We rent out small assembly machines to contract manufacturers and re-rig them with new tools between hires.
We need a guided pneumatic cylinder for them, to press, lift and feed small parts; hirers work these units hard and seldom service them.

1. 4,000 a year, at no more than 80 euros each ex works.
2. Stroke 10 mm, driven both ways. Before friction: 68 N outward at 6 bar, 113 N at 10 bar, and at least 45 N back at 6 bar.
3. Carries 28 N across the stroke, 25 mm ahead of the tool face, over the whole stroke. Takes 0.5 N m of twist. When new, the tool may turn by play no more than 0.1° either way.
4. Runs at up to 0.8 m/s with a 30 g tool. Both ends must absorb 0.07 J, slide and load together, without adjustment. Our throttles slow heavier tools.
5. Filtered air without oil, 2 to 10 bar; −10 to +60 °C. Five million cycles without greasing. Our workshop must be able to change the seals with hand tools.
6. At most 68 mm wide, 32 mm high and 66 mm long when retracted; at most 400 g.
7. Tools: four M4 screws on a 20 mm square, two 5 mm locating sleeves 25 mm apart.
8. Machine bed: two screws 19 mm apart, M4 from above or M5 from below, with 9 mm sleeves below. Rear and left side: M4 screws on one diagonal of a 22 × 20 mm rectangle, 5 mm sleeves on the other.
9. M5 air fittings, on top or on the right side.
10. Our stock magnetic switches report both ends. They need 2.8 mT and a T-slot in the top: mouth 5.3 mm, 6.4 mm inside, 5 mm deep.
11. The maker should be an established pneumatics firm with general machining, pressing, moulding and assembly, and regular suppliers of castings, profiles, forgings, sheet metal, plating, seals and standard parts.

---

**Thrust and overhang set the first sizes**

1. **Bore 12 mm, rod 6 mm.** 68 N at 0.6 MPa needs 113 mm², which is a 12 mm bore. A 10 mm bore gives 47 N. With a 6 mm rod the return area is 85 mm², so 51 N at 6 bar. An 8 mm rod would leave 38 N, under the 45 N asked. A 5 mm rod would have only 0.5 mm of wall round an M4 thread.

2. **Two guide rods, separate from the drive.** Flats on the piston rod could stop the tool turning. But 0.015 mm of play each side at a 3 mm radius is 0.29°, and the limit is 0.1°. Two rods 41 mm apart with the same play turn 0.015/20.5 = 0.04°. The 0.5 N m of twist becomes 0.5/0.041 = 12 N a rod.

3. **Bearing load.** Each guide rod runs in one long ball bush. At full stroke the 28 N acts 57.25 mm ahead of the middle of the bushes' front halves, and the halves' middles are 17.5 mm apart. The front halves carry 28 × 74.75/17.5 = 120 N and the rear halves 92 N. That is 60 N on one front half. Twist adds at most 12 × 41.25/17.5 = 28 N, which makes 88 N against a rating of about 200 N. The rated life is then 50 × (200/88)³ = 590 km, against 100 km for five million cycles. Short strokes and knocks shorten it, so it must be tested.

**Three bores in a flat block**

4. **Cylinder between the guides, all on one level.** With the cylinder above the guides, the height would be 5 mm of switch slot, 15.7 mm of circlip groove, 12 mm of guide bore and about 5 mm of walls: 38 mm against 32. Side by side, the body is 60 × 28 mm. The 41 mm guide pitch leaves room for the bed screws: their M5 threads end 12 mm from the axis and the guide bores begin at 14.5 mm.

5. **Ball bushes, not plain bushes.** Plain bushes in pairs 21.5 mm apart would carry 172 N. At a coefficient of 0.1 they would drag with 17 N, which is all of the return thrust at 2 bar. Ball bushes, at about 0.005, drag with 0.005 × 212 = 1 N and leave 16 N for the seals. The guide rods bend by 0.013 mm at the rod sleeve, which has 0.015 mm of play each side; a piston rod clamped off centre could rub there and take another 4 N. Two compact ball bushes for a 10 mm rod, 26 mm long each, would take 52 of the 53 mm that the length limit leaves for a body. One long bush 6 × 12 × 35 on a 6 mm rod fits the 46 mm body. At full stroke the rod ends 0.5 mm inside it, so it is sealed in front only. The rods must be hardened, which works against 80 euros.

6. **Length.** The body adds up from the front: 2.5 mm to the cover, 9.8 cover, 2 cushion, 20 for piston and stroke, 2 cushion, 7.2 cover, 2.5 to the rear face. That is 46 mm. A 3 mm gap and a 10 mm yoke make 59 mm retracted.

7. **Extruded body.** The T-slots and the three rough bores come with the 6063-T6 profile. Milling them from solid bar 4,000 times a year would work against the price. The bore is honed, then hard anodised to resist wear.

**Stopping 0.07 J in a 10 mm stroke**

8. **Flat rubber discs.** Air cushioning over 5 mm at each end would use up the whole stroke and add needle screws. A 2 mm nitrile disc in front of each cover needs no adjustment. I estimate 0.6 mm of squeeze and a 530 N peak at 10 bar, still to be tested.

9. **Covers held by circlips.** The blow plus 10 bar on the 13.5 mm seat (143 N) is about 670 N. On the groove's 16.9 mm² shoulder that is 40 MPa, where 6063-T6 yields at 160 MPa or more; its fatigue under repeated blows is to be tested. Circlips also let the workshop open the unit with pliers.

**Air past the guides, and a signal out**

10. **One sloping 2 mm drilling for each chamber.** It enters through the side port, crosses the top port and opens beside the cover's nose. At 10° it just clears the mouth of the port's 4.2 mm hole and passes 0.8 mm over the rear guide relief. A level drilling would miss the cylinder. No piston seal crosses a hole. At 0.8 m/s the air moves at 0.8 × 113/3.14 = 29 m/s in it.

11. **Magnet in the piston, two slots side by side.** The two switching points are only 10 mm apart, so two switches won't fit in line. Body, piston, rod and piston screw are all practically non-magnetic. The steel guides begin 14.5 mm from the axis and draw off a little of the field. The bed screws' counterbores cut the slots' edges, so they are 9.4 mm deep: a 4 mm screw head then lies 0.4 mm below the slot floor.

**A slide that must not bind**

12. **Steel yoke.** Its M4 threads see a new tool at each hire, and C45 stands that better than aluminium. It costs about 68 g of moving mass, which the 400 g limit allows. The slide weighs about 140 g (yoke 105, guide rods 20, the rest 15). With a 30 g tool at 0.8 m/s that is ½ × 0.170 × 0.64 = 0.054 J.

13. **Floating piston rod.** The guide rods locate in 6.05 mm yoke seats, which let them settle in their ball bushes before the screws clamp them. The piston rod's seat is 6.5 mm, so the rod finds its own centre before its screw clamps it.

**How each piece is made**

- Body: extruded, sawn, machined on six faces, airways drilled in a jig, bore honed, hard anodised. Each guide bore is 12 H7 over the length of its bush and wider behind it.
- Yoke plate: C45 flat bar, milled in three set-ups, tumbled, zinc plated.
- Guide rods: 440C stainless, turned, tapped, flats milled, hardened, ground 0.01 mm under size.
- Piston rod: 303 stainless, turned, tapped, flats milled, ground 0.03 mm under size.
- Piston: 6061-T6, turned; the grooves and the rod pilot share one chucking.
- Covers: 6061-T6, turned and anodised. Both share the same nose, O-ring groove and flange.
- Cushion discs: cut from nitrile strip on a steel-rule die.

**Bought parts**

- Two long ball bushes 6 × 12 × 35, sealed in front only, one sintered bronze rod sleeve 6 × 8 × 4.
- Piston seal, rod seal with wiper, three O-rings, wear ring, split magnet ring.
- Two circlips DIN 472 15 × 1, three M4 × 10 yoke screws, one stainless M3 × 12, two M5 port plugs.
- Loose in the box, for lifting: one M5 pilot-operated check valve, one M5 hand valve; neither is in the model yet.

The unit has no cables or hoses. Hoses go to the M5 side ports, and the top pair is plugged.

**Assembly**

1. Fix the two ball bushes from the front with retaining compound, seals outward. Let it cure, then pack them with grease.
2. Grease the bore, seats, rods and seals. Fit the rear cushion, cover and circlip.
3. Fit the rings and seal to the piston.
4. Press the sleeve into the front cover and add its seals. Push the rod through, piston end first, so that its flats never pass the seal.
5. Add the front cushion and the piston; tighten the M3 screw to 0.9 N m. This screw and the yoke's three get medium thread locker.
6. Slide this unit in from the front and fit its circlip.
7. Insert the guide rods and set the yoke on them. Tighten its screws to 2 N m, each rod held by its flats, the middle one last.
8. Plug the top ports, with thread sealant, then test for leaks and stroke.

For new seals, the yoke and the front circlip come off and the drive pulls out in one piece. With its own circlip off, the rear cover is then pushed out from inside.

**Check against the brief**

| Target | Verdict |
|---|---|
| 80 euros at 4,000 a year | Not costed. Extruded body, die-cut cushions and bought seals serve it; ball bushes, hardened rods and the lifting valves add to it. Parts and labour must be priced before release |
| Stroke 10 mm | Met: 20 mm between the cushions less the 10 mm piston |
| 68 N and 113 N out, 45 N back | Met before friction: 68, 113 and 51 N |
| 28 N at 25 mm; 0.5 N m | At most 88 N on half a ball bush, rated at about 200 N; life to be tested |
| Turn by play, 0.1° | 0.005/20.5 = 0.014° at nominal sizes; to be tested across tolerances |
| 0.8 m/s with 30 g; 0.07 J | 0.054 J; speed and cushions to be tested |
| 2 to 10 bar, −10 to +60 °C, five million cycles | To be tested. At 2 bar, under the full 28 N, the ball bushes take 1 N of the 17 N return and leave 16 N for the seals and any rubbing in the rod sleeve; the cycles are 100 km of sliding |
| Seal change with hand tools | Met: pliers, keys and thin spanners, as the guide rods' flats show only 2.7 mm |
| 68 × 32 × 66 mm | Met: 60 × 28 × 59 mm |
| 400 g | Met: 327 g |
| Tool, bed, side and air connections | Met: tool M4 on a 20 mm square, 5 mm seats 25 mm apart; bed M4 or M5 19 mm apart, 9 mm seats; rear and left M4 and 5 mm seats on 22 × 20 mm; M5 ports on top and right |
| Switches, 2.8 mT | Estimated 4 to 6 mT in the slots; to be tested. Slot sizes met: 5.3 mm mouth, 6.4 mm inside, 5 mm deep |
| Maker's trades and suppliers | Hardening the guide rods is not on the list; the maker must name a source |

One trade-off that I accept, then three open points:

- The steel yoke takes nearly half of the impact allowance at top speed. The full payload must be throttled to about 0.21 m/s.
- There is no brake, so a vertical load drops when the air is vented. For lifting, each unit is therefore to come with a pilot-operated check valve, which goes into the side port whose air holds the load up. A hand valve replaces the plug in the same chamber's top port and lets out the trapped air. Seals leak, so the load must be propped before anyone reaches under it or opens the hand valve. Both valves must still go into the model, and the buyer must agree to the propping.
- The gap behind the yoke closes to 3 mm and needs the machine's guard. The buyer has yet to confirm that there is one.
- A tool that is not flat within about 0.02 mm can bend the yoke and jam the guides. I must ask the buyer whether the tools are that flat; if not, the yoke must be made stiffer.

design.py (build123d, millimetres) builds the pieces and their assembly, and ends with product, the parts list, where each made piece names the folder of its shop programs. Its other words: bodies: what moves as one, the first standing still; joins: how the copies of a body hold; joints: a tree, each at 0 in the pose drawn; flexible: thin and springy; stops: copies that meet at the end of a range; order: each copy with the way it comes from, and how far; show: about six seconds of the product at work; stands: false if it is held, hung or bolted down; mounted: what a wall, door or bench holds; part_of: the larger machine; carries: the load of its use; yearly: how many are made in a year; spec: the ratings, loads, sizes and flows of such a product; drives: what moves each axis; tools: tool points with their payload.

FILE: design.py
"""Guided pneumatic cylinder: 12 mm bore, 10 mm stroke, ball-bearing guide (type )."""
import math

from build123d import *


# Ratings
BORE = 12
STROKE = 10
WORKING_BAR = 6
HIGHEST_BAR = 10
PAYLOAD_N = 28
PAYLOAD_OVERHANG = 25
TOP_SPEED = 800
IMPACT_J = 0.07  # the most energy that slide and load may bring to an end stop
GRAMS = 327

# Threads: pitch and tap drill by size
PITCH = {3: 0.5, 4: 0.7, 5: 0.8}
TAP_DRILL = {3: 2.5, 4: 3.3, 5: 4.2}
RUN_OUT = 1.6  # pitches of plain hole under a blind thread
DRILL_POINT = 140

# Edges and fits
EDGE = 0.2
LEAD_IN = 0.3
SEAL_RAMP = 30  # degrees from the axis, where a moving seal goes in
PRESS_RAMP = 20  # where a bush or an O-ring goes in
RUNNING_PLAY = 0.03

# Body profile
BODY_W = 60
BODY_H = 28
BODY_L = 46
CORNER = 1
CORNER_R = 0.25
SLOT_PITCH = 8  # two T-slots for type 8 proximity switches
SLOT_MOUTH = 5.3
SLOT_DEPTH = 5
SLOT_EDGE = 0.3
SLOT_W = 6.4
SLOT_LIP = 1.8

# Cylinder bore, honed and then hard anodised (Ra 0.4), and cover seats
PISTON_L = 10
FRONT_STOP_Y = 14.3  # the faces of the cushions
REAR_STOP_Y = FRONT_STOP_Y + STROKE + PISTON_L
CUSHION_ROOM = 0.2  # before the seat's floor, for the thickest sheet
SEAT_D = 13.5
FRONT_SEAT_L = FRONT_STOP_Y + CUSHION_ROOM
REAR_SEAT_L = BODY_L - REAR_STOP_Y + CUSHION_ROOM
BORE_LEAD_IN = 0.4
SEAT_LEAD_IN = 0.35

# Mouth of each seat: the O-ring, 14.1 across, passes the circlip groove without touching
MOUTH_D = 15
CLIP_GROOVE_D = 15.7  # DIN 472, 15 x 1
CLIP_GROOVE_W = 1.1
CLIP_MARGIN = 1.4  # leaves the standard's 1.1 of full bore beyond the lead-in
COVER_SUNK = CLIP_MARGIN + CLIP_GROOVE_W
FLANGE_T = 1.2
MOUTH_L = COVER_SUNK + FLANGE_T  # the cover's flange stops on this floor

# Guide
GUIDE_PITCH = 41
GUIDE_D = 6
GUIDE_PLAY = 0.01
GUIDE_SEAT_D = 6.05  # in the yoke; lets the rods settle in their bushes before they are clamped
GUIDE_L = 49.5  # stays inside the rear face while the cushion gives
GUIDE_FLATS = 5.5
FLATS_L = 4.2
GUIDE_CHAMFER = 0.2  # leaves a face round the thread for the yoke to bear on

# Guide bushes: long ball bushes 6 x 12 x 35, held in their H7 seats by retaining compound
BUSH_OD = 12
BUSH_PLAY = 0.01
BUSH_BORE_D = 6.05  # the cage, drawn clear of the rod
BUSH_L = 35
BUSH_LEAD_IN = 0.35
BUSH_SUNK = 0.5
BUSH_RELIEF_D = BUSH_OD + 2 * BUSH_LEAD_IN  # behind the bush, so that only its seat needs H7
BUSH_RELIEF_L = 10.5

# Mounting: M4 through from above, or M5 from below
MOUNT_PITCH = 19
MOUNT_Y = 21
MOUNT_CBORE_D = 8
MOUNT_CBORE_L = 9.4
MOUNT_THREAD = 5
MOUNT_THREAD_L = 10
# Rear and left side: M4 on one diagonal, 5 H7 seats on the other
FIXING_W = 22
FIXING_H = 20
FIXING_THREAD = 4
FIXING_THREAD_L = 8

# H7 seats for the loose centring sleeves: ZBH-9 in the underside, ZBH-5 in the other faces and the yoke
LARGE_SEAT_D = 9
LARGE_SEAT_L = 2.1
SMALL_SEAT_D = 5
SMALL_SEAT_L = 1.2

# Air ports, M5, for fittings with a sealing ring up to 8 across
PORT_THREAD = 5
PORT_X = 12.4
PORT_YS = (11.5, 37)
PORT_THREAD_L = 6
TOP_PORT_L = 9  # runs right across the airway
SIDE_PORT_L = 7.3
SIDE_PORT_Z = 9
AIRWAY_D = 2
AIRWAY_SLOPE = 10  # passes over the guide bore
AIRWAY_X = 24.5  # where it crosses the side port's axis
AIRWAY_L = 22.5

# Port plug, ISO 4026 M5 x 5
PLUG_SOCKET = 2.5
PLUG_L = 5
PLUG_SOCKET_L = 2

# Yoke plate
YOKE_W = 58
YOKE_H = 26
YOKE_T = 10
YOKE_GAP = 3
TOOL_SQUARE = 20
TOOL_THREAD = 4
TOOL_SEAT_PITCH = 25  # 5 H7, for ZBH-5 sleeves
TOOL_SEAT_PILOT_D = 4.5  # leaves a ledge, on which a sleeve stands half proud
EDGE_THREAD_L = 6
SCREW_CBORE_D = 8
SCREW_CBORE_L = 4.4
SCREW_CLEAR_D = 4.3
ROD_SEAT_L = 1.5
ROD_SEAT_D = 6.5  # lets the piston rod find its own centre

# Yoke screw, ISO 14579 M4 x 10, socket T20
SCREW_D = 4
SCREW_L = 10
SCREW_HEAD_D = 7
SCREW_HEAD_H = 4
SCREW_HEAD_R = 0.4
LOBE_OUTER = 3.95
LOBE_INNER = 2.85
LOBE_FLANK = 3.4  # where a lobe's tip meets the hollow
LOBE_TIP = 11.5  # degrees to each side of a lobe that its tip spans
SOCKET_L = 1.8
SOCKET_EDGE = 0.15

# Piston rod, cold-drawn bar; its flats lie in the gap behind the yoke and never reach the wiper
ROD_D = 6
ROD_THREAD_L = 7.5
ROD_IN_PISTON = 4
ROD_L = ROD_SEAT_L + YOKE_GAP + FRONT_STOP_Y + STROKE + ROD_IN_PISTON
ROD_FLATS = 5.5
ROD_FLATS_L = 4

# Piston; a groove is (start from the rod side, width, floor diameter), an O-ring (bore, cord)
PISTON_D = 11.7
WEAR_GROOVE = (0.8, 1.6, 10.4)
MAGNET_GROOVE = (3.2, 2.6, 8.4)
SEAL_GROOVE = (6.6, 1.9, 8)
PISTON_RING = (6, 1)
PISTON_RING_GROOVE = (0.8, 1.4, 7.6)
PISTON_SCREW_D = 3  # ISO 4762 M3 x 12, stainless so that it takes none of the magnet's field
PISTON_SCREW_L = 12
PISTON_SCREW_HEAD_D = 5.5
PISTON_SCREW_HEAD_H = 3
PISTON_SCREW_SOCKET = 2.5
PISTON_SCREW_SOCKET_L = 1.6
PISTON_CLEAR_D = 3.4
GROOVE_PLAY = 0.1
RING_SPLIT = 0.6
WEAR_RING_D = 11.9
MAGNET_D = 11.5
PISTON_SEAL_D = 12.6  # free
PISTON_SEAL_W = 1.5

# Cushion discs, 90 Shore A. The rated blow at 10 bar squeezes one by 0.6 and gives 530 N.
# The rim grips the seat, and its notches pass the air to the piston's edge
CUSHION_D = SEAT_D + 0.2
CUSHION_HOLE = 7.5
CUSHION_T = 2
NOTCHES = 4
NOTCH_D = 4
NOTCH_TO_D = 11

# Circlip DIN 472, 15 x 1
CLIP_T = 1
CLIP_LUG = 3.7
CLIP_BACK = 2
CLIP_HOLE = 1.7
CLIP_GAP = 4.2

# Covers; a groove is (start from the inner face, width, floor diameter)
COVER_D = SEAT_D - 0.05
FLANGE_D = MOUTH_D - 0.1
FRONT_COVER_L = FRONT_STOP_Y - CUSHION_T - COVER_SUNK
REAR_COVER_L = BODY_L - REAR_STOP_Y - CUSHION_T - COVER_SUNK
CLIP_EDGE = 0.1  # kept small where the circlip bears
NOSE_D = 11.5  # backs the cushion; the airway opens beside it
NOSE_L = 1.8
AIR_SLOT = 1.5  # wide and deep, across the nose
COVER_RING = (11, 1.5)
COVER_RING_GROOVE = (2.8, 2, 11.1)
COVER_HOLE_D = 7  # clears the rod in front and the piston screw's head behind
REAR_POCKET_L = 2.5
ROD_SLEEVE_OD = 8
ROD_SLEEVE_L = 4
ROD_SLEEVE_GRIP = 0.03  # oversize as sold, outside and inside; the H7 seat closes it to size
ROD_SLEEVE_Z = 2.3
ROD_SEAL_GROOVE = (ROD_SLEEVE_Z + ROD_SLEEVE_L, 2.7, 9.2)
WIPER_MOUTH_D = 8.2
WIPER_L = 0.7
ROD_SEAL_LIP = 0.2  # each lip stands out by this before fitting

# Faces of the body and the yoke, each seen from outside
FRONT = Plane((0, 0, 0), (1, 0, 0), (0, -1, 0))
REAR = Plane((0, BODY_L, 0), (-1, 0, 0), (0, 1, 0))
TOP = Plane((0, 0, BODY_H / 2), (1, 0, 0), (0, 0, 1))
BOTTOM = Plane((0, 0, -BODY_H / 2), (-1, 0, 0), (0, 0, -1))
RIGHT = Plane((BODY_W / 2, 0, 0), (0, 1, 0), (1, 0, 0))
LEFT = Plane((-BODY_W / 2, BODY_L / 2, 0), (0, -1, 0), (-1, 0, 0))
YOKE_FRONT = Plane((0, 0, 0), (1, 0, 0), (0, -1, 0))
YOKE_BACK = Plane((0, YOKE_T, 0), (-1, 0, 0), (0, 1, 0))
YOKE_TOP = Plane((0, YOKE_T / 2, YOKE_H / 2), (1, 0, 0), (0, 0, 1))

# Hole patterns on those faces
SIDES = (-1, 1)
CENTRE = [(0, 0)]
GUIDES = [(s * GUIDE_PITCH / 2, 0) for s in SIDES]
RODS = sorted(GUIDES + CENTRE)
MOUNTS = [(s * MOUNT_PITCH / 2, MOUNT_Y) for s in SIDES]
TOP_PORTS = [(PORT_X, y) for y in PORT_YS]
SIDE_PORTS = [(y, SIDE_PORT_Z) for y in PORT_YS]
FIXING_THREADS = [(s * FIXING_W / 2, s * FIXING_H / 2) for s in SIDES]
FIXING_SEATS = [(-u, v) for u, v in FIXING_THREADS]
TOOL_THREADS = [(s * TOOL_SQUARE / 2, s * t * TOOL_SQUARE / 2) for t in SIDES for s in SIDES]
TOOL_SEATS = [(s * TOOL_SEAT_PITCH / 2, 0) for s in SIDES]

# One sloping airway for each chamber, from its side port through its top port to the cover seat
AIRWAY_FALL = math.tan(math.radians(AIRWAY_SLOPE))
AIRWAY_STARTS = [Plane((AIRWAY_X, y, SIDE_PORT_Z), (0, 1, 0), (1, 0, AIRWAY_FALL)) for y in PORT_YS]

UP = (Align.CENTER, Align.CENTER, Align.MIN)
DOWN = (Align.CENTER, Align.CENTER, Align.MAX)


def point_length(d):
    return d / 2 / math.tan(math.radians(DRILL_POINT / 2))


def ramp_length(width, angle=SEAL_RAMP):
    return width / math.tan(math.radians(angle))


def core_depth(size, depth):
    return round(depth + RUN_OUT * PITCH[size], 1)


def lead_in(d, width, angle=45, below=0):
    """Chamfers the mouth of a hole of diameter d."""
    with Locations((0, 0, -below)):
        Cone(d / 2, d / 2 + width, ramp_length(width, angle), align=DOWN, mode=Mode.SUBTRACT)


def flat_hole(d, depth, mouth=0, angle=45):
    Cylinder(d / 2, depth, align=DOWN, mode=Mode.SUBTRACT)
    if mouth:
        lead_in(d, mouth, angle)


def drilled_hole(d, depth):
    flat_hole(d, depth)
    with Locations((0, 0, -depth)):
        Cone(0, d / 2, point_length(d), align=DOWN, mode=Mode.SUBTRACT)


def tapped_hole(size, depth):
    drilled_hole(TAP_DRILL[size], core_depth(size, depth))
    flat_hole(size, depth)


def spanner_flats(across, start, length):
    with Locations(*[(s * across, 0, start) for s in SIDES]):
        Box(across, across, length, align=UP, mode=Mode.SUBTRACT)


def groove_sketch(grooves, to_d):
    """Sections of ring grooves about z, each from its floor to the diameter to_d."""
    with BuildSketch(Plane.XZ) as section:
        for start, width, floor_d in grooves:
            with Locations(((floor_d + to_d) / 4, start + width / 2)):
                Rectangle(abs(to_d - floor_d) / 2, width)
    return section.sketch


def groove_middle(groove):
    return groove[0] + groove[1] / 2


def body_section():
    """The extruded section, without its cored holes."""
    with BuildSketch() as section:
        Rectangle(BODY_W, BODY_H)
        chamfer(section.vertices(), CORNER)
        with Locations((0, BODY_H / 2)), GridLocations(SLOT_PITCH, 0, 2, 1):
            Rectangle(SLOT_MOUTH, 2 * SLOT_LIP, mode=Mode.SUBTRACT)
            with Locations((0, -(SLOT_LIP + SLOT_DEPTH) / 2)):
                Rectangle(SLOT_W, SLOT_DEPTH - SLOT_LIP, mode=Mode.SUBTRACT)
        top_corners = section.vertices().group_by(Axis.Y)[-1].sort_by(Axis.X)
        chamfer(top_corners[1:-1], SLOT_EDGE)
        fillet(section.vertices(), CORNER_R)
    return section.sketch


def make_body():
    with BuildPart() as body:
        extrude(FRONT * body_section(), amount=-BODY_L)

        # Cylinder bore; at each end a cover seat, and a wider mouth with the circlip groove
        with Locations(FRONT):
            flat_hole(BORE, BODY_L)
        for face, seat_l in ((FRONT, FRONT_SEAT_L), (REAR, REAR_SEAT_L)):
            with Locations(face):
                flat_hole(MOUTH_D, MOUTH_L, LEAD_IN)
                flat_hole(SEAT_D, seat_l)
                lead_in(SEAT_D, SEAT_LEAD_IN, PRESS_RAMP, below=MOUTH_L)
                lead_in(BORE, BORE_LEAD_IN, SEAL_RAMP, below=seat_l)
                with Locations((0, 0, -CLIP_MARGIN)):
                    flat_hole(CLIP_GROOVE_D, CLIP_GROOVE_W)

        # Guide bores: each takes its bush from the front, and is wider behind it
        with Locations(FRONT), Locations(*GUIDES):
            flat_hole(BUSH_OD, BODY_L, BUSH_LEAD_IN, PRESS_RAMP)
        with Locations(REAR), Locations(*GUIDES):
            flat_hole(BUSH_RELIEF_D, BUSH_RELIEF_L, LEAD_IN)

        # Mounting holes
        with Locations(TOP), Locations(*MOUNTS):
            flat_hole(MOUNT_CBORE_D, MOUNT_CBORE_L)
            flat_hole(TAP_DRILL[MOUNT_THREAD], BODY_H)
        with Locations(BOTTOM), Locations(*MOUNTS):
            flat_hole(LARGE_SEAT_D, LARGE_SEAT_L, LEAD_IN)
            flat_hole(MOUNT_THREAD, MOUNT_THREAD_L)
        with Locations(REAR, LEFT):
            with Locations(*FIXING_THREADS):
                tapped_hole(FIXING_THREAD, FIXING_THREAD_L)
            with Locations(*FIXING_SEATS):
                flat_hole(SMALL_SEAT_D, SMALL_SEAT_L, EDGE)

        # Ports and airways
        for face, ports, depth in ((TOP, TOP_PORTS, TOP_PORT_L), (RIGHT, SIDE_PORTS, SIDE_PORT_L)):
            with Locations(face), Locations(*ports):
                flat_hole(TAP_DRILL[PORT_THREAD], depth)
                flat_hole(PORT_THREAD, PORT_THREAD_L, EDGE)
        with Locations(*AIRWAY_STARTS):
            flat_hole(AIRWAY_D, AIRWAY_L)
    return body.part


def make_yoke_plate():
    with BuildPart() as yoke:
        with BuildSketch(YOKE_FRONT) as outline:
            Rectangle(YOKE_W, YOKE_H)
            chamfer(outline.vertices(), CORNER)
        extrude(amount=-YOKE_T)
        chamfer(yoke.edges().filter_by(Plane.XZ), EDGE)

        # Rod screws and rod seats
        with Locations(YOKE_FRONT), Locations(*RODS):
            CounterBoreHole(SCREW_CLEAR_D / 2, SCREW_CBORE_D / 2, SCREW_CBORE_L)
        with Locations(YOKE_BACK):
            flat_hole(ROD_SEAT_D, ROD_SEAT_L, LEAD_IN)
            with Locations(*GUIDES):
                flat_hole(GUIDE_SEAT_D, ROD_SEAT_L, LEAD_IN)

        # Tool fixings
        with Locations(YOKE_FRONT):
            with Locations(*TOOL_THREADS):
                flat_hole(TOOL_THREAD, YOKE_T)
            with Locations(*TOOL_SEATS):
                drilled_hole(TOOL_SEAT_PILOT_D, SMALL_SEAT_L)
                flat_hole(SMALL_SEAT_D, SMALL_SEAT_L, EDGE)
        with Locations(YOKE_TOP), Locations(*GUIDES):
            tapped_hole(TOOL_THREAD, EDGE_THREAD_L)
    return yoke.part


def make_guide_rod():
    """The yoke end is at z = 0."""
    with BuildPart() as rod:
        Cylinder((GUIDE_D - GUIDE_PLAY) / 2, GUIDE_L, align=UP)
        chamfer(rod.edges().filter_by(GeomType.CIRCLE), GUIDE_CHAMFER)
        with Locations(-Plane.XY):
            tapped_hole(SCREW_D, ROD_THREAD_L)
        spanner_flats(GUIDE_FLATS, 0, FLATS_L)
    return rod.part


def make_piston_rod():
    """The yoke end is at z = 0; the seals go on over the ramp at the other end."""
    with BuildPart() as rod:
        Cylinder((ROD_D - RUNNING_PLAY) / 2, ROD_L, align=UP)
        flank = rod.faces().filter_by(GeomType.CYLINDER)[0]
        chamfer(flank.edges().filter_by(GeomType.CIRCLE), ramp_length(EDGE), EDGE, reference=flank)
        with Locations(-Plane.XY):
            tapped_hole(SCREW_D, ROD_THREAD_L)
        with Locations((0, 0, ROD_L)):
            tapped_hole(PISTON_SCREW_D, ROD_THREAD_L)
        spanner_flats(ROD_FLATS, ROD_SEAT_L, ROD_FLATS_L)
    return rod.part


def make_piston():
    """The rod side is at z = 0."""
    with BuildPart() as piston:
        Cylinder(PISTON_D / 2, PISTON_L, align=UP)
        chamfer(piston.edges().filter_by(GeomType.CIRCLE), LEAD_IN)
        revolve(groove_sketch([WEAR_GROOVE, MAGNET_GROOVE, SEAL_GROOVE], BORE), Axis.Z, mode=Mode.SUBTRACT)
        Hole(PISTON_CLEAR_D / 2)
        with Locations(-Plane.XY):
            flat_hole(ROD_D, ROD_IN_PISTON, LEAD_IN)
        revolve(groove_sketch([PISTON_RING_GROOVE], PISTON_CLEAR_D), Axis.Z, mode=Mode.SUBTRACT)
    return piston.part


def cover_blank(length):
    """What both covers share: a nose with an air slot, a spigot with an O-ring groove, and a flange."""
    with BuildPart() as cover:
        Cylinder(NOSE_D / 2, NOSE_L, align=UP)
        with Locations((0, 0, NOSE_L)):
            Cylinder(COVER_D / 2, length - NOSE_L, align=UP)
        with Locations((0, 0, length)):
            Cylinder(FLANGE_D / 2, FLANGE_T, align=DOWN)
        for level, width in ((0, EDGE), (1, LEAD_IN), (-1, CLIP_EDGE)):
            rims = cover.faces().filter_by(Plane.XY).sort_by(Axis.Z)[level].edges()
            chamfer(rims.sort_by(SortBy.RADIUS)[-1], width)
        revolve(groove_sketch([COVER_RING_GROOVE], SEAT_D), Axis.Z, mode=Mode.SUBTRACT)
        Box(SEAT_D, AIR_SLOT, AIR_SLOT, align=UP, mode=Mode.SUBTRACT)
    return cover.part


def make_front_cover():
    """The inner face is at z = 0."""
    seal_depth = FRONT_COVER_L - ROD_SEAL_GROOVE[0]
    with BuildPart() as cover:
        add(cover_blank(FRONT_COVER_L))
        Hole(COVER_HOLE_D / 2)
        with Locations((0, 0, FRONT_COVER_L)):
            flat_hole(WIPER_MOUTH_D, seal_depth, EDGE)
            flat_hole(ROD_SLEEVE_OD, FRONT_COVER_L - ROD_SLEEVE_Z)
            lead_in(ROD_SLEEVE_OD, LEAD_IN, below=seal_depth)
        revolve(groove_sketch([ROD_SEAL_GROOVE], ROD_D), Axis.Z, mode=Mode.SUBTRACT)
    return cover.part


def make_rear_cover():
    """The inner face is at z = 0."""
    with BuildPart() as cover:
        add(cover_blank(REAR_COVER_L))
        with Locations(-Plane.XY):
            flat_hole(COVER_HOLE_D, REAR_POCKET_L)
    return cover.part


def make_cushion_disc():
    with BuildPart() as disc:
        with BuildSketch():
            Circle(CUSHION_D / 2)
            Circle(CUSHION_HOLE / 2, mode=Mode.SUBTRACT)
            with PolarLocations((NOTCH_TO_D + NOTCH_D) / 2, NOTCHES):
                Circle(NOTCH_D / 2, mode=Mode.SUBTRACT)
        extrude(amount=CUSHION_T)
    return disc.part


# Bought parts


def make_rod_sleeve():
    with BuildPart() as sleeve:
        Cylinder((ROD_SLEEVE_OD + ROD_SLEEVE_GRIP) / 2, ROD_SLEEVE_L, align=UP)
        chamfer(sleeve.edges().filter_by(GeomType.CIRCLE), LEAD_IN)
        Hole((ROD_D + ROD_SLEEVE_GRIP) / 2)
    return sleeve.part


def make_guide_bush():
    """Drawn as a plain sleeve, without the balls that run on the rod."""
    with BuildPart() as bush:
        Cylinder((BUSH_OD - BUSH_PLAY) / 2, BUSH_L, align=UP)
        chamfer(bush.edges().filter_by(GeomType.CIRCLE), LEAD_IN)
        with Locations(-Plane.XY):
            flat_hole(BUSH_BORE_D, BUSH_L)
    return bush.part


def screw_blank(d, length, head_d, head_h):
    with BuildPart() as screw:
        Cylinder(head_d / 2, head_h, align=UP)
        fillet(screw.edges().sort_by(Axis.Z)[-1], SCREW_HEAD_R)
        Cylinder(d / 2, length, align=DOWN)
        chamfer(screw.edges().sort_by(Axis.Z)[0], PITCH[d] / 2)
    return screw.part


def make_yoke_screw():
    def spot(d, angle):
        return Vector(0, d / 2).rotate(Axis.Z, angle)

    with BuildPart() as screw:
        add(screw_blank(SCREW_D, SCREW_L, SCREW_HEAD_D, SCREW_HEAD_H))
        with BuildSketch(Plane.XY.offset(SCREW_HEAD_H)):
            with BuildLine():
                for a in range(0, 360, 60):
                    flanks = [spot(LOBE_FLANK, a + turn) for turn in (-LOBE_TIP, LOBE_TIP, 60 - LOBE_TIP)]
                    ThreePointArc(flanks[0], spot(LOBE_OUTER, a), flanks[1])
                    ThreePointArc(flanks[1], spot(LOBE_INNER, a + 30), flanks[2])
            make_face()
        extrude(amount=-SOCKET_L, mode=Mode.SUBTRACT)
        chamfer(screw.faces().sort_by(Axis.Z)[-1].inner_wires()[0].edges(), SOCKET_EDGE)
        with Locations((0, 0, SCREW_HEAD_H)):
            drilled_hole(LOBE_INNER - EDGE, SOCKET_L)
    return screw.part


def make_piston_screw():
    with BuildPart() as screw:
        add(screw_blank(PISTON_SCREW_D, PISTON_SCREW_L, PISTON_SCREW_HEAD_D, PISTON_SCREW_HEAD_H))
        with BuildSketch(Plane.XY.offset(PISTON_SCREW_HEAD_H)):
            RegularPolygon(PISTON_SCREW_SOCKET / 2, 6, major_radius=False)
        extrude(amount=-PISTON_SCREW_SOCKET_L, mode=Mode.SUBTRACT)
    return screw.part


def make_port_plug():
    """Socket set screw, flush with the face; sealant on its thread seals and locks it."""
    with BuildPart() as plug:
        Cylinder(PORT_THREAD / 2, PLUG_L, align=DOWN)
        chamfer(plug.edges().filter_by(GeomType.CIRCLE), PITCH[PORT_THREAD] / 2)
        with BuildSketch():
            RegularPolygon(PLUG_SOCKET / 2, 6, major_radius=False)
        extrude(amount=-PLUG_SOCKET_L, mode=Mode.SUBTRACT)
    return plug.part


def o_ring(bore, cord):
    with BuildPart() as ring:
        Torus((bore + cord) / 2, cord / 2)
    return ring.part


def make_cover_o_ring():
    return o_ring(*COVER_RING)


def make_piston_o_ring():
    return o_ring(*PISTON_RING)


def split_ring(groove, outer):
    _, width, floor_d = groove
    with BuildPart() as ring:
        with BuildSketch():
            Circle(outer / 2)
            Circle(floor_d / 2, mode=Mode.SUBTRACT)
            Rectangle(outer, RING_SPLIT, align=(Align.MIN, Align.CENTER), mode=Mode.SUBTRACT)
        extrude(amount=(width - GROOVE_PLAY) / 2, both=True)
    return ring.part


def make_wear_ring():
    return split_ring(WEAR_GROOVE, WEAR_RING_D)


def make_magnet_ring():
    return split_ring(MAGNET_GROOVE, MAGNET_D)


def make_piston_seal():
    """Double-acting: two round beads that meet in a waist, drawn free."""
    inner, outer, bead = SEAL_GROOVE[2] / 2, PISTON_SEAL_D / 2, PISTON_SEAL_W / 2
    with BuildPart() as seal:
        with BuildSketch(Plane.XZ):
            with Locations((inner + bead, 0), (outer - bead, 0)):
                Circle(bead)
        revolve(axis=Axis.Z)
    return seal.part


def make_rod_seal():
    """Seal and wiper in one, drawn free: the U opens to the air at z = 0, the wiper lip looks out."""
    _, width, floor_d = ROD_SEAL_GROOVE
    rod, floor, height, lip = ROD_D / 2, floor_d / 2, width - GROOVE_PLAY, ROD_SEAL_LIP
    middle, wiper = (rod + floor) / 2, height + WIPER_L
    with BuildPart() as seal:
        with BuildSketch(Plane.XZ):
            Polygon(
                (middle, height / 2), (middle + 2 * lip, 0), (floor, 0), (floor + lip, 2 * lip),  # outer lip
                (floor, height / 2), (floor, height), (middle, height),  # heel
                (rod + lip, wiper), (rod - lip, wiper), (rod + lip, height),  # wiper
                (rod + lip, height / 2), (rod - lip, 2 * lip), (rod, 0), (middle - 2 * lip, 0),  # inner lip
                align=None,
            )
        revolve(axis=Axis.Z)
    return seal.part


def make_circlip():
    """Drawn sprung into its groove."""
    outer = CLIP_GROOVE_D / 2
    reach, across = outer - CLIP_LUG + CLIP_HOLE, CLIP_GAP / 2 + CLIP_HOLE
    turn = math.asin(across / reach)
    with BuildPart() as ring:
        with BuildSketch() as flat:
            Circle(outer + CLIP_BACK)
            with Locations((0, -0.2 * CLIP_BACK)):
                Circle(outer - 0.8 * CLIP_BACK, mode=Mode.SUBTRACT)
            with Locations(Rot(0, 0, math.degrees(turn))), Locations((-CLIP_GAP / 4, -outer)):
                Rectangle(2 * CLIP_HOLE + CLIP_GAP / 2, 2 * CLIP_LUG)
            mirror(about=Plane.YZ)
            Circle(outer, mode=Mode.INTERSECT)
            Rectangle(CLIP_GAP, 2 * outer, align=(Align.CENTER, Align.MAX), mode=Mode.SUBTRACT)
            fillet(flat.vertices(), 0.2 * CLIP_BACK)
            with Locations(*[(s * across, -reach * math.cos(turn)) for s in SIDES]):
                Circle(CLIP_HOLE / 2, mode=Mode.SUBTRACT)
        extrude(amount=CLIP_T)
    return ring.part


# Places in the product, retracted; the body's front face is y = 0
AXIS_Z = BODY_H / 2
YOKE_Y = -YOKE_GAP - YOKE_T
ROD_Y = -YOKE_GAP - ROD_SEAT_L
PISTON_Y = FRONT_STOP_Y + STROKE
FRONT_COVER_Y = COVER_SUNK + FRONT_COVER_L
REAR_COVER_Y = BODY_L - COVER_SUNK - REAR_COVER_L
ON_BODY = Pos(0, 0, AXIS_Z)


def forward(y, x=0):
    """On the axis at x, with the piece's z toward the yoke."""
    return Location(Plane((x, y, AXIS_Z), FRONT.x_dir, FRONT.z_dir))


def rearward(y, x=0):
    """On the axis at x, with the piece's z toward the rear."""
    return Location(Plane((x, y, AXIS_Z), REAR.x_dir, REAR.z_dir))


if __name__ == "__main__":
    bush, guide_rod, yoke_screw = make_guide_bush(), make_guide_rod(), make_yoke_screw()
    cushion, circlip, cover_ring = make_cushion_disc(), make_circlip(), make_cover_o_ring()
    plug = make_port_plug()
    assembly = Compound(children=[
        ON_BODY * make_body(),  # Body-1
        *[rearward(BUSH_SUNK, x) * bush for x, _ in GUIDES],  # Guide bush
        rearward(REAR_STOP_Y) * cushion,  # Cushion disc-1
        rearward(REAR_COVER_Y) * make_rear_cover(),  # Rear cover-1
        rearward(REAR_COVER_Y + groove_middle(COVER_RING_GROOVE)) * cover_ring,  # Cover O-ring-1
        rearward(BODY_L - COVER_SUNK) * circlip,  # Circlip-1
        forward(FRONT_STOP_Y) * cushion,  # Cushion disc-2
        forward(FRONT_COVER_Y) * make_front_cover(),  # Front cover-1
        forward(FRONT_COVER_Y - groove_middle(COVER_RING_GROOVE)) * cover_ring,  # Cover O-ring-2
        forward(FRONT_COVER_Y - ROD_SLEEVE_Z) * make_rod_sleeve(),  # Rod sleeve-1
        forward(FRONT_COVER_Y - ROD_SEAL_GROOVE[0] - GROOVE_PLAY) * make_rod_seal(),  # Rod seal-1
        forward(COVER_SUNK) * circlip,  # Circlip-2
        *[Pos(x, y, BODY_H) * plug for x, y in TOP_PORTS],  # Port plug
        rearward(PISTON_Y) * make_piston(),  # Piston-1
        rearward(PISTON_Y + groove_middle(PISTON_RING_GROOVE)) * make_piston_o_ring(),  # Piston O-ring-1
        rearward(PISTON_Y + groove_middle(WEAR_GROOVE)) * make_wear_ring(),  # Wear ring-1
        rearward(PISTON_Y + groove_middle(MAGNET_GROOVE)) * make_magnet_ring(),  # Magnet ring-1
        rearward(PISTON_Y + groove_middle(SEAL_GROOVE)) * make_piston_seal(),  # Piston seal-1
        rearward(PISTON_Y + PISTON_L) * make_piston_screw(),  # Piston screw-1
        rearward(ROD_Y) * make_piston_rod(),  # Piston rod-1
        *[rearward(ROD_Y, x) * guide_rod for x, _ in GUIDES],  # Guide rod
        Pos(0, YOKE_Y, AXIS_Z) * make_yoke_plate(),  # Yoke plate-1
        *[forward(YOKE_Y + SCREW_CBORE_L, x) * yoke_screw for x, _ in RODS],  # Yoke screw
    ])


def copies(name, count):
    return [f"{name}-{n + 1}" for n in range(count)]


def male_thread(d, length):
    return [{"male": True, "d": d, "pitch": PITCH[d], "from": [0, 0, 0], "to": [0, 0, -length]}]


def thrust(bar):
    return round(bar / 10 * math.pi * BORE**2 / 4)


def air_flow(port_y, chamber_y, stroke):
    """From a side port to the room beside the piston."""
    return {"of": "air", "bar": HIGHEST_BAR, "bore": AIR_SLOT, "open": {"stroke": stroke},
            "in": [BODY_W / 2 - 1, port_y, AXIS_Z + SIDE_PORT_Z], "out": [0, chamber_y, AXIS_Z + (ROD_D + CUSHION_HOLE) / 4]}


AHEAD, BEHIND, ABOVE, BELOW = [0, -1, 0], [0, 1, 0], [0, 0, 1], [0, 0, -1]
NITRILE = {"material": "rubber NBR", "finish": "black rubber"}

product = {
    "name": "Guided pneumatic cylinder",
    "yearly": 4000,
    "pieces": {
        "Body": {"folder": "body", "material": "aluminium 6063-T6", "finish": "anodised aluminium"},
        "Yoke plate": {"folder": "yoke_plate", "material": "steel C45", "finish": "matt zinc steel"},
        "Guide rod": {"folder": "guide_rod", "material": "stainless steel 440C", "finish": "stainless steel"},  # hardened
        "Piston rod": {"folder": "piston_rod", "material": "stainless steel 303", "finish": "stainless steel"},
        "Piston": {"folder": "piston", "material": "aluminium 6061-T6", "finish": "aluminium"},
        "Front cover": {"folder": "front_cover", "material": "aluminium 6061-T6", "finish": "anodised aluminium"},
        "Rear cover": {"folder": "rear_cover", "material": "aluminium 6061-T6", "finish": "anodised aluminium"},
        "Cushion disc": {"folder": "cushion_disc", **NITRILE},
        "Guide bush": {"bought": "long ball bush 6 x 12 x 35, sealed at one end", "finish": "ground steel", "grams": 16,
                       "material": "bearing steel with plastic cage"},
        "Rod sleeve": {"bought": "sintered bronze bush 6 x 8 x 4", "finish": "bronze, brass-coloured", "grams": 0.6,
                       "material": "sintered bronze SINT-A50, oil-soaked"},
        "Circlip": {"bought": "bore circlip DIN 472 15 x 1, groove 15.7 x 1.1", "material": "spring steel",
                    "finish": "blackened spring steel", "grams": 0.567, "flexible": True},
        "Yoke screw": {"bought": "six-lobe socket cap screw ISO 14579 M4x10, 8.8", "material": "steel", "finish": "zinc steel",
                       "grams": 1.9, "threads": male_thread(SCREW_D, SCREW_L)},
        "Piston screw": {"bought": "ISO4762 M3x12", "material": "stainless steel 316", "finish": "stainless steel"},
        "Port plug": {"bought": "ISO4026 M5x5", "finish": "zinc steel"},
        "Cover O-ring": {"bought": "ORING 11x1.5", **NITRILE},
        "Piston O-ring": {"bought": "ORING 6x1", **NITRILE},
        "Piston seal": {"bought": "double-acting pneumatic piston seal 12 x 8 x 1.5, NBR, 12 bar", "grams": 0.1, **NITRILE},
        "Rod seal": {"bought": "pneumatic rod lip seal with wiper 6 x 9.2 x 2.6, NBR, 12 bar", "grams": 0.1, **NITRILE},
        "Wear ring": {"bought": "split piston guide ring 12 x 10.4 x 1.5", "material": "acetal (POM)", "finish": "white plastic",
                      "grams": 0.06, "flexible": True},
        "Magnet ring": {"bought": "split flexible rubber-bonded NdFeB magnet ring 11.5 x 8.4 x 2.5, Br 0.6 T, magnetised along",
                        "material": "rubber NBR, NdFeB-filled", "finish": "dark grey rubber", "grams": 0.65},
    },
    "bodies": {
        "housing": ["Body-1"],
        "slide": ["Yoke plate-1", *copies("Yoke screw", 3), *copies("Guide rod", 2), "Piston rod-1", "Piston-1",
                  "Piston screw-1", "Piston O-ring-1", "Piston seal-1", "Magnet ring-1", "Wear ring-1"],
    },
    "joins": [
        # Retaining compound holds the ball bushes
        *[[name, "Body-1", "glue"] for name in copies("Guide bush", 2)],
        # The circlips are closed with pliers and spring into their grooves
        *[[name, "Body-1", "snap"] for name in copies("Circlip", 2)],
        ["Rod sleeve-1", "Front cover-1", "press"],
        # Thread sealant on the plugs, medium thread locker on the screws
        *[[name, "Body-1", "glue"] for name in copies("Port plug", 2)],
        *[[name, rod, "glue"] for name, rod in zip(copies("Yoke screw", 3), ("Guide rod-1", "Piston rod-1", "Guide rod-2"))],
        ["Piston screw-1", "Piston rod-1", "glue"],
    ],
    "joints": [{"name": "stroke", "type": "slide", "on": "housing", "moves": "slide",
                "at": [0, 0, AXIS_Z], "axis": AHEAD, "range": [0, STROKE]}],
    # The piston meets the cushion discs; the covers and their circlips carry the blow
    "stops": [
        {"joint": "stroke", "at": 0, "between": ["Piston-1", "Cushion disc-1"]},
        {"joint": "stroke", "at": STROKE, "between": ["Piston-1", "Cushion disc-2"]},
    ],
    # Supply: compressed air, 2 to 10 bar, from the machine's 5/2 valve to the two M5 side ports.
    # There is no electric part: the magnet gives 4 to 6 mT in the slots, where the user's switches need 2.8.
    # The machine guards the gap behind the yoke, which closes to 3 mm.
    # Top speed and full payload don't go together: the machine's exhaust throttles keep the blow within IMPACT_J,
    # which allows 800 mm/s with a tool of 75 g, 350 mm/s with 1 kg and 210 mm/s with the full payload.
    # The rear port extends the yoke and the front port retracts it. The ratings are the outward thrust at 6 and
    # 10 bar before friction; the return stroke gives 51 and 85 N
    "drives": [{"joint": "stroke", "by": ["Body-1", "Piston-1"], "rated": thrust(WORKING_BAR),
                "peak": thrust(HIGHEST_BAR), "speed": TOP_SPEED, "brake": False}],
    "tools": [{"on": "Yoke plate-1", "at": [0, YOKE_Y, AXIS_Z], "payload_kg": round(PAYLOAD_N / 9.81, 2)}],
    "order": [
        {"put": ["Body-1"]},
        # Retaining compound goes on the seats and stays clear of the balls. Each bush's seal faces the yoke;
        # once the compound has cured, the bushes are packed with the grease named below.
        {"put": copies("Guide bush", 2), "from": AHEAD, "travel": 40},
        # Bore, seats, rods, O-rings and both moving seals are greased for life with NLGI 2 lithium grease
        {"put": ["Cushion disc-1"], "from": BEHIND, "travel": 20},
        {"group": "rear end", "steps": [
            {"put": ["Rear cover-1"]},
            {"put": ["Cover O-ring-1"], "from": AHEAD, "travel": 10},
        ]},
        {"put": ["@rear end"], "from": BEHIND, "travel": 20},
        {"put": ["Circlip-1"], "from": BEHIND, "travel": 10},
        {"group": "piston", "steps": [
            {"put": ["Piston-1"]},
            {"put": ["Piston O-ring-1"], "from": AHEAD, "travel": 10},
            {"put": ["Magnet ring-1"], "from": AHEAD, "travel": 15},
            {"put": ["Piston seal-1"], "from": BEHIND, "travel": 10},
            {"put": ["Wear ring-1"], "from": AHEAD, "travel": 10},
        ]},
        {"group": "drive", "steps": [
            {"put": ["Front cover-1"]},
            {"put": ["Rod sleeve-1"], "from": AHEAD, "travel": 12},
            {"put": ["Rod seal-1"], "from": AHEAD, "travel": 10},
            {"put": ["Cover O-ring-2"], "from": BEHIND, "travel": 12},
            {"put": ["Piston rod-1"], "from": AHEAD, "travel": 35},  # piston end first: the flats never pass the seal
            {"put": ["Cushion disc-2"], "from": BEHIND, "travel": 20},
            {"put": ["@piston"], "from": BEHIND, "travel": 10},
            {"put": ["Piston screw-1"], "from": BEHIND, "travel": 15},  # 0.9 N m, the rod held by its flats
        ]},
        {"put": ["@drive"], "from": AHEAD, "travel": 45},
        {"put": ["Circlip-2"], "from": AHEAD, "travel": 12},
        {"put": copies("Guide rod", 2), "from": AHEAD, "travel": 55},
        {"put": ["Yoke plate-1"], "from": AHEAD, "travel": 10},
        {"put": copies("Yoke screw", 3), "from": AHEAD, "travel": 20},  # 2 N m, each rod held by its flats, the middle one last
        {"put": copies("Port plug", 2), "from": ABOVE, "travel": 10},
    ],
    "show": [
        {"move": {"stroke": STROKE}, "seconds": 1.2},
        {"move": {"stroke": STROKE}, "seconds": 0.8},
        {"move": {"stroke": 0}, "seconds": 1.2},
        *[{"move": {"stroke": to}, "seconds": 0.7} for to in (STROKE, 0, STROKE, 0)],
    ],
    "carries": [{"on": ["Yoke plate-1"], "newtons": PAYLOAD_N}],
    "stands": False,
    "mounted": ["Body-1"],
    "part_of": "assembly machine",
    "spec": {
        "size": [BODY_W, BODY_L - YOKE_Y, BODY_H],
        "grams": GRAMS,
        "impact_joules": IMPACT_J,
        "mates": [["Body-1", "M5"], ["Body-1", "M4"], ["Yoke plate-1", "M4"], ["Yoke plate-1", f"holes {TOOL_SQUARE}"]],
        "loads": [
            {"on": "Yoke plate-1", "newtons": PAYLOAD_N, "way": BELOW, "at": [0, YOKE_Y - PAYLOAD_OVERHANG, AXIS_Z]},
            {"joint": "stroke", "newtons": thrust(HIGHEST_BAR)},
            {"in": "Body-1", "bar": HIGHEST_BAR},
        ],
        "flows": [
            air_flow(PORT_YS[0], FRONT_STOP_Y + STROKE / 2, 0),
            air_flow(PORT_YS[1], REAR_STOP_Y - STROKE / 2, STROKE),
        ],
    },
}
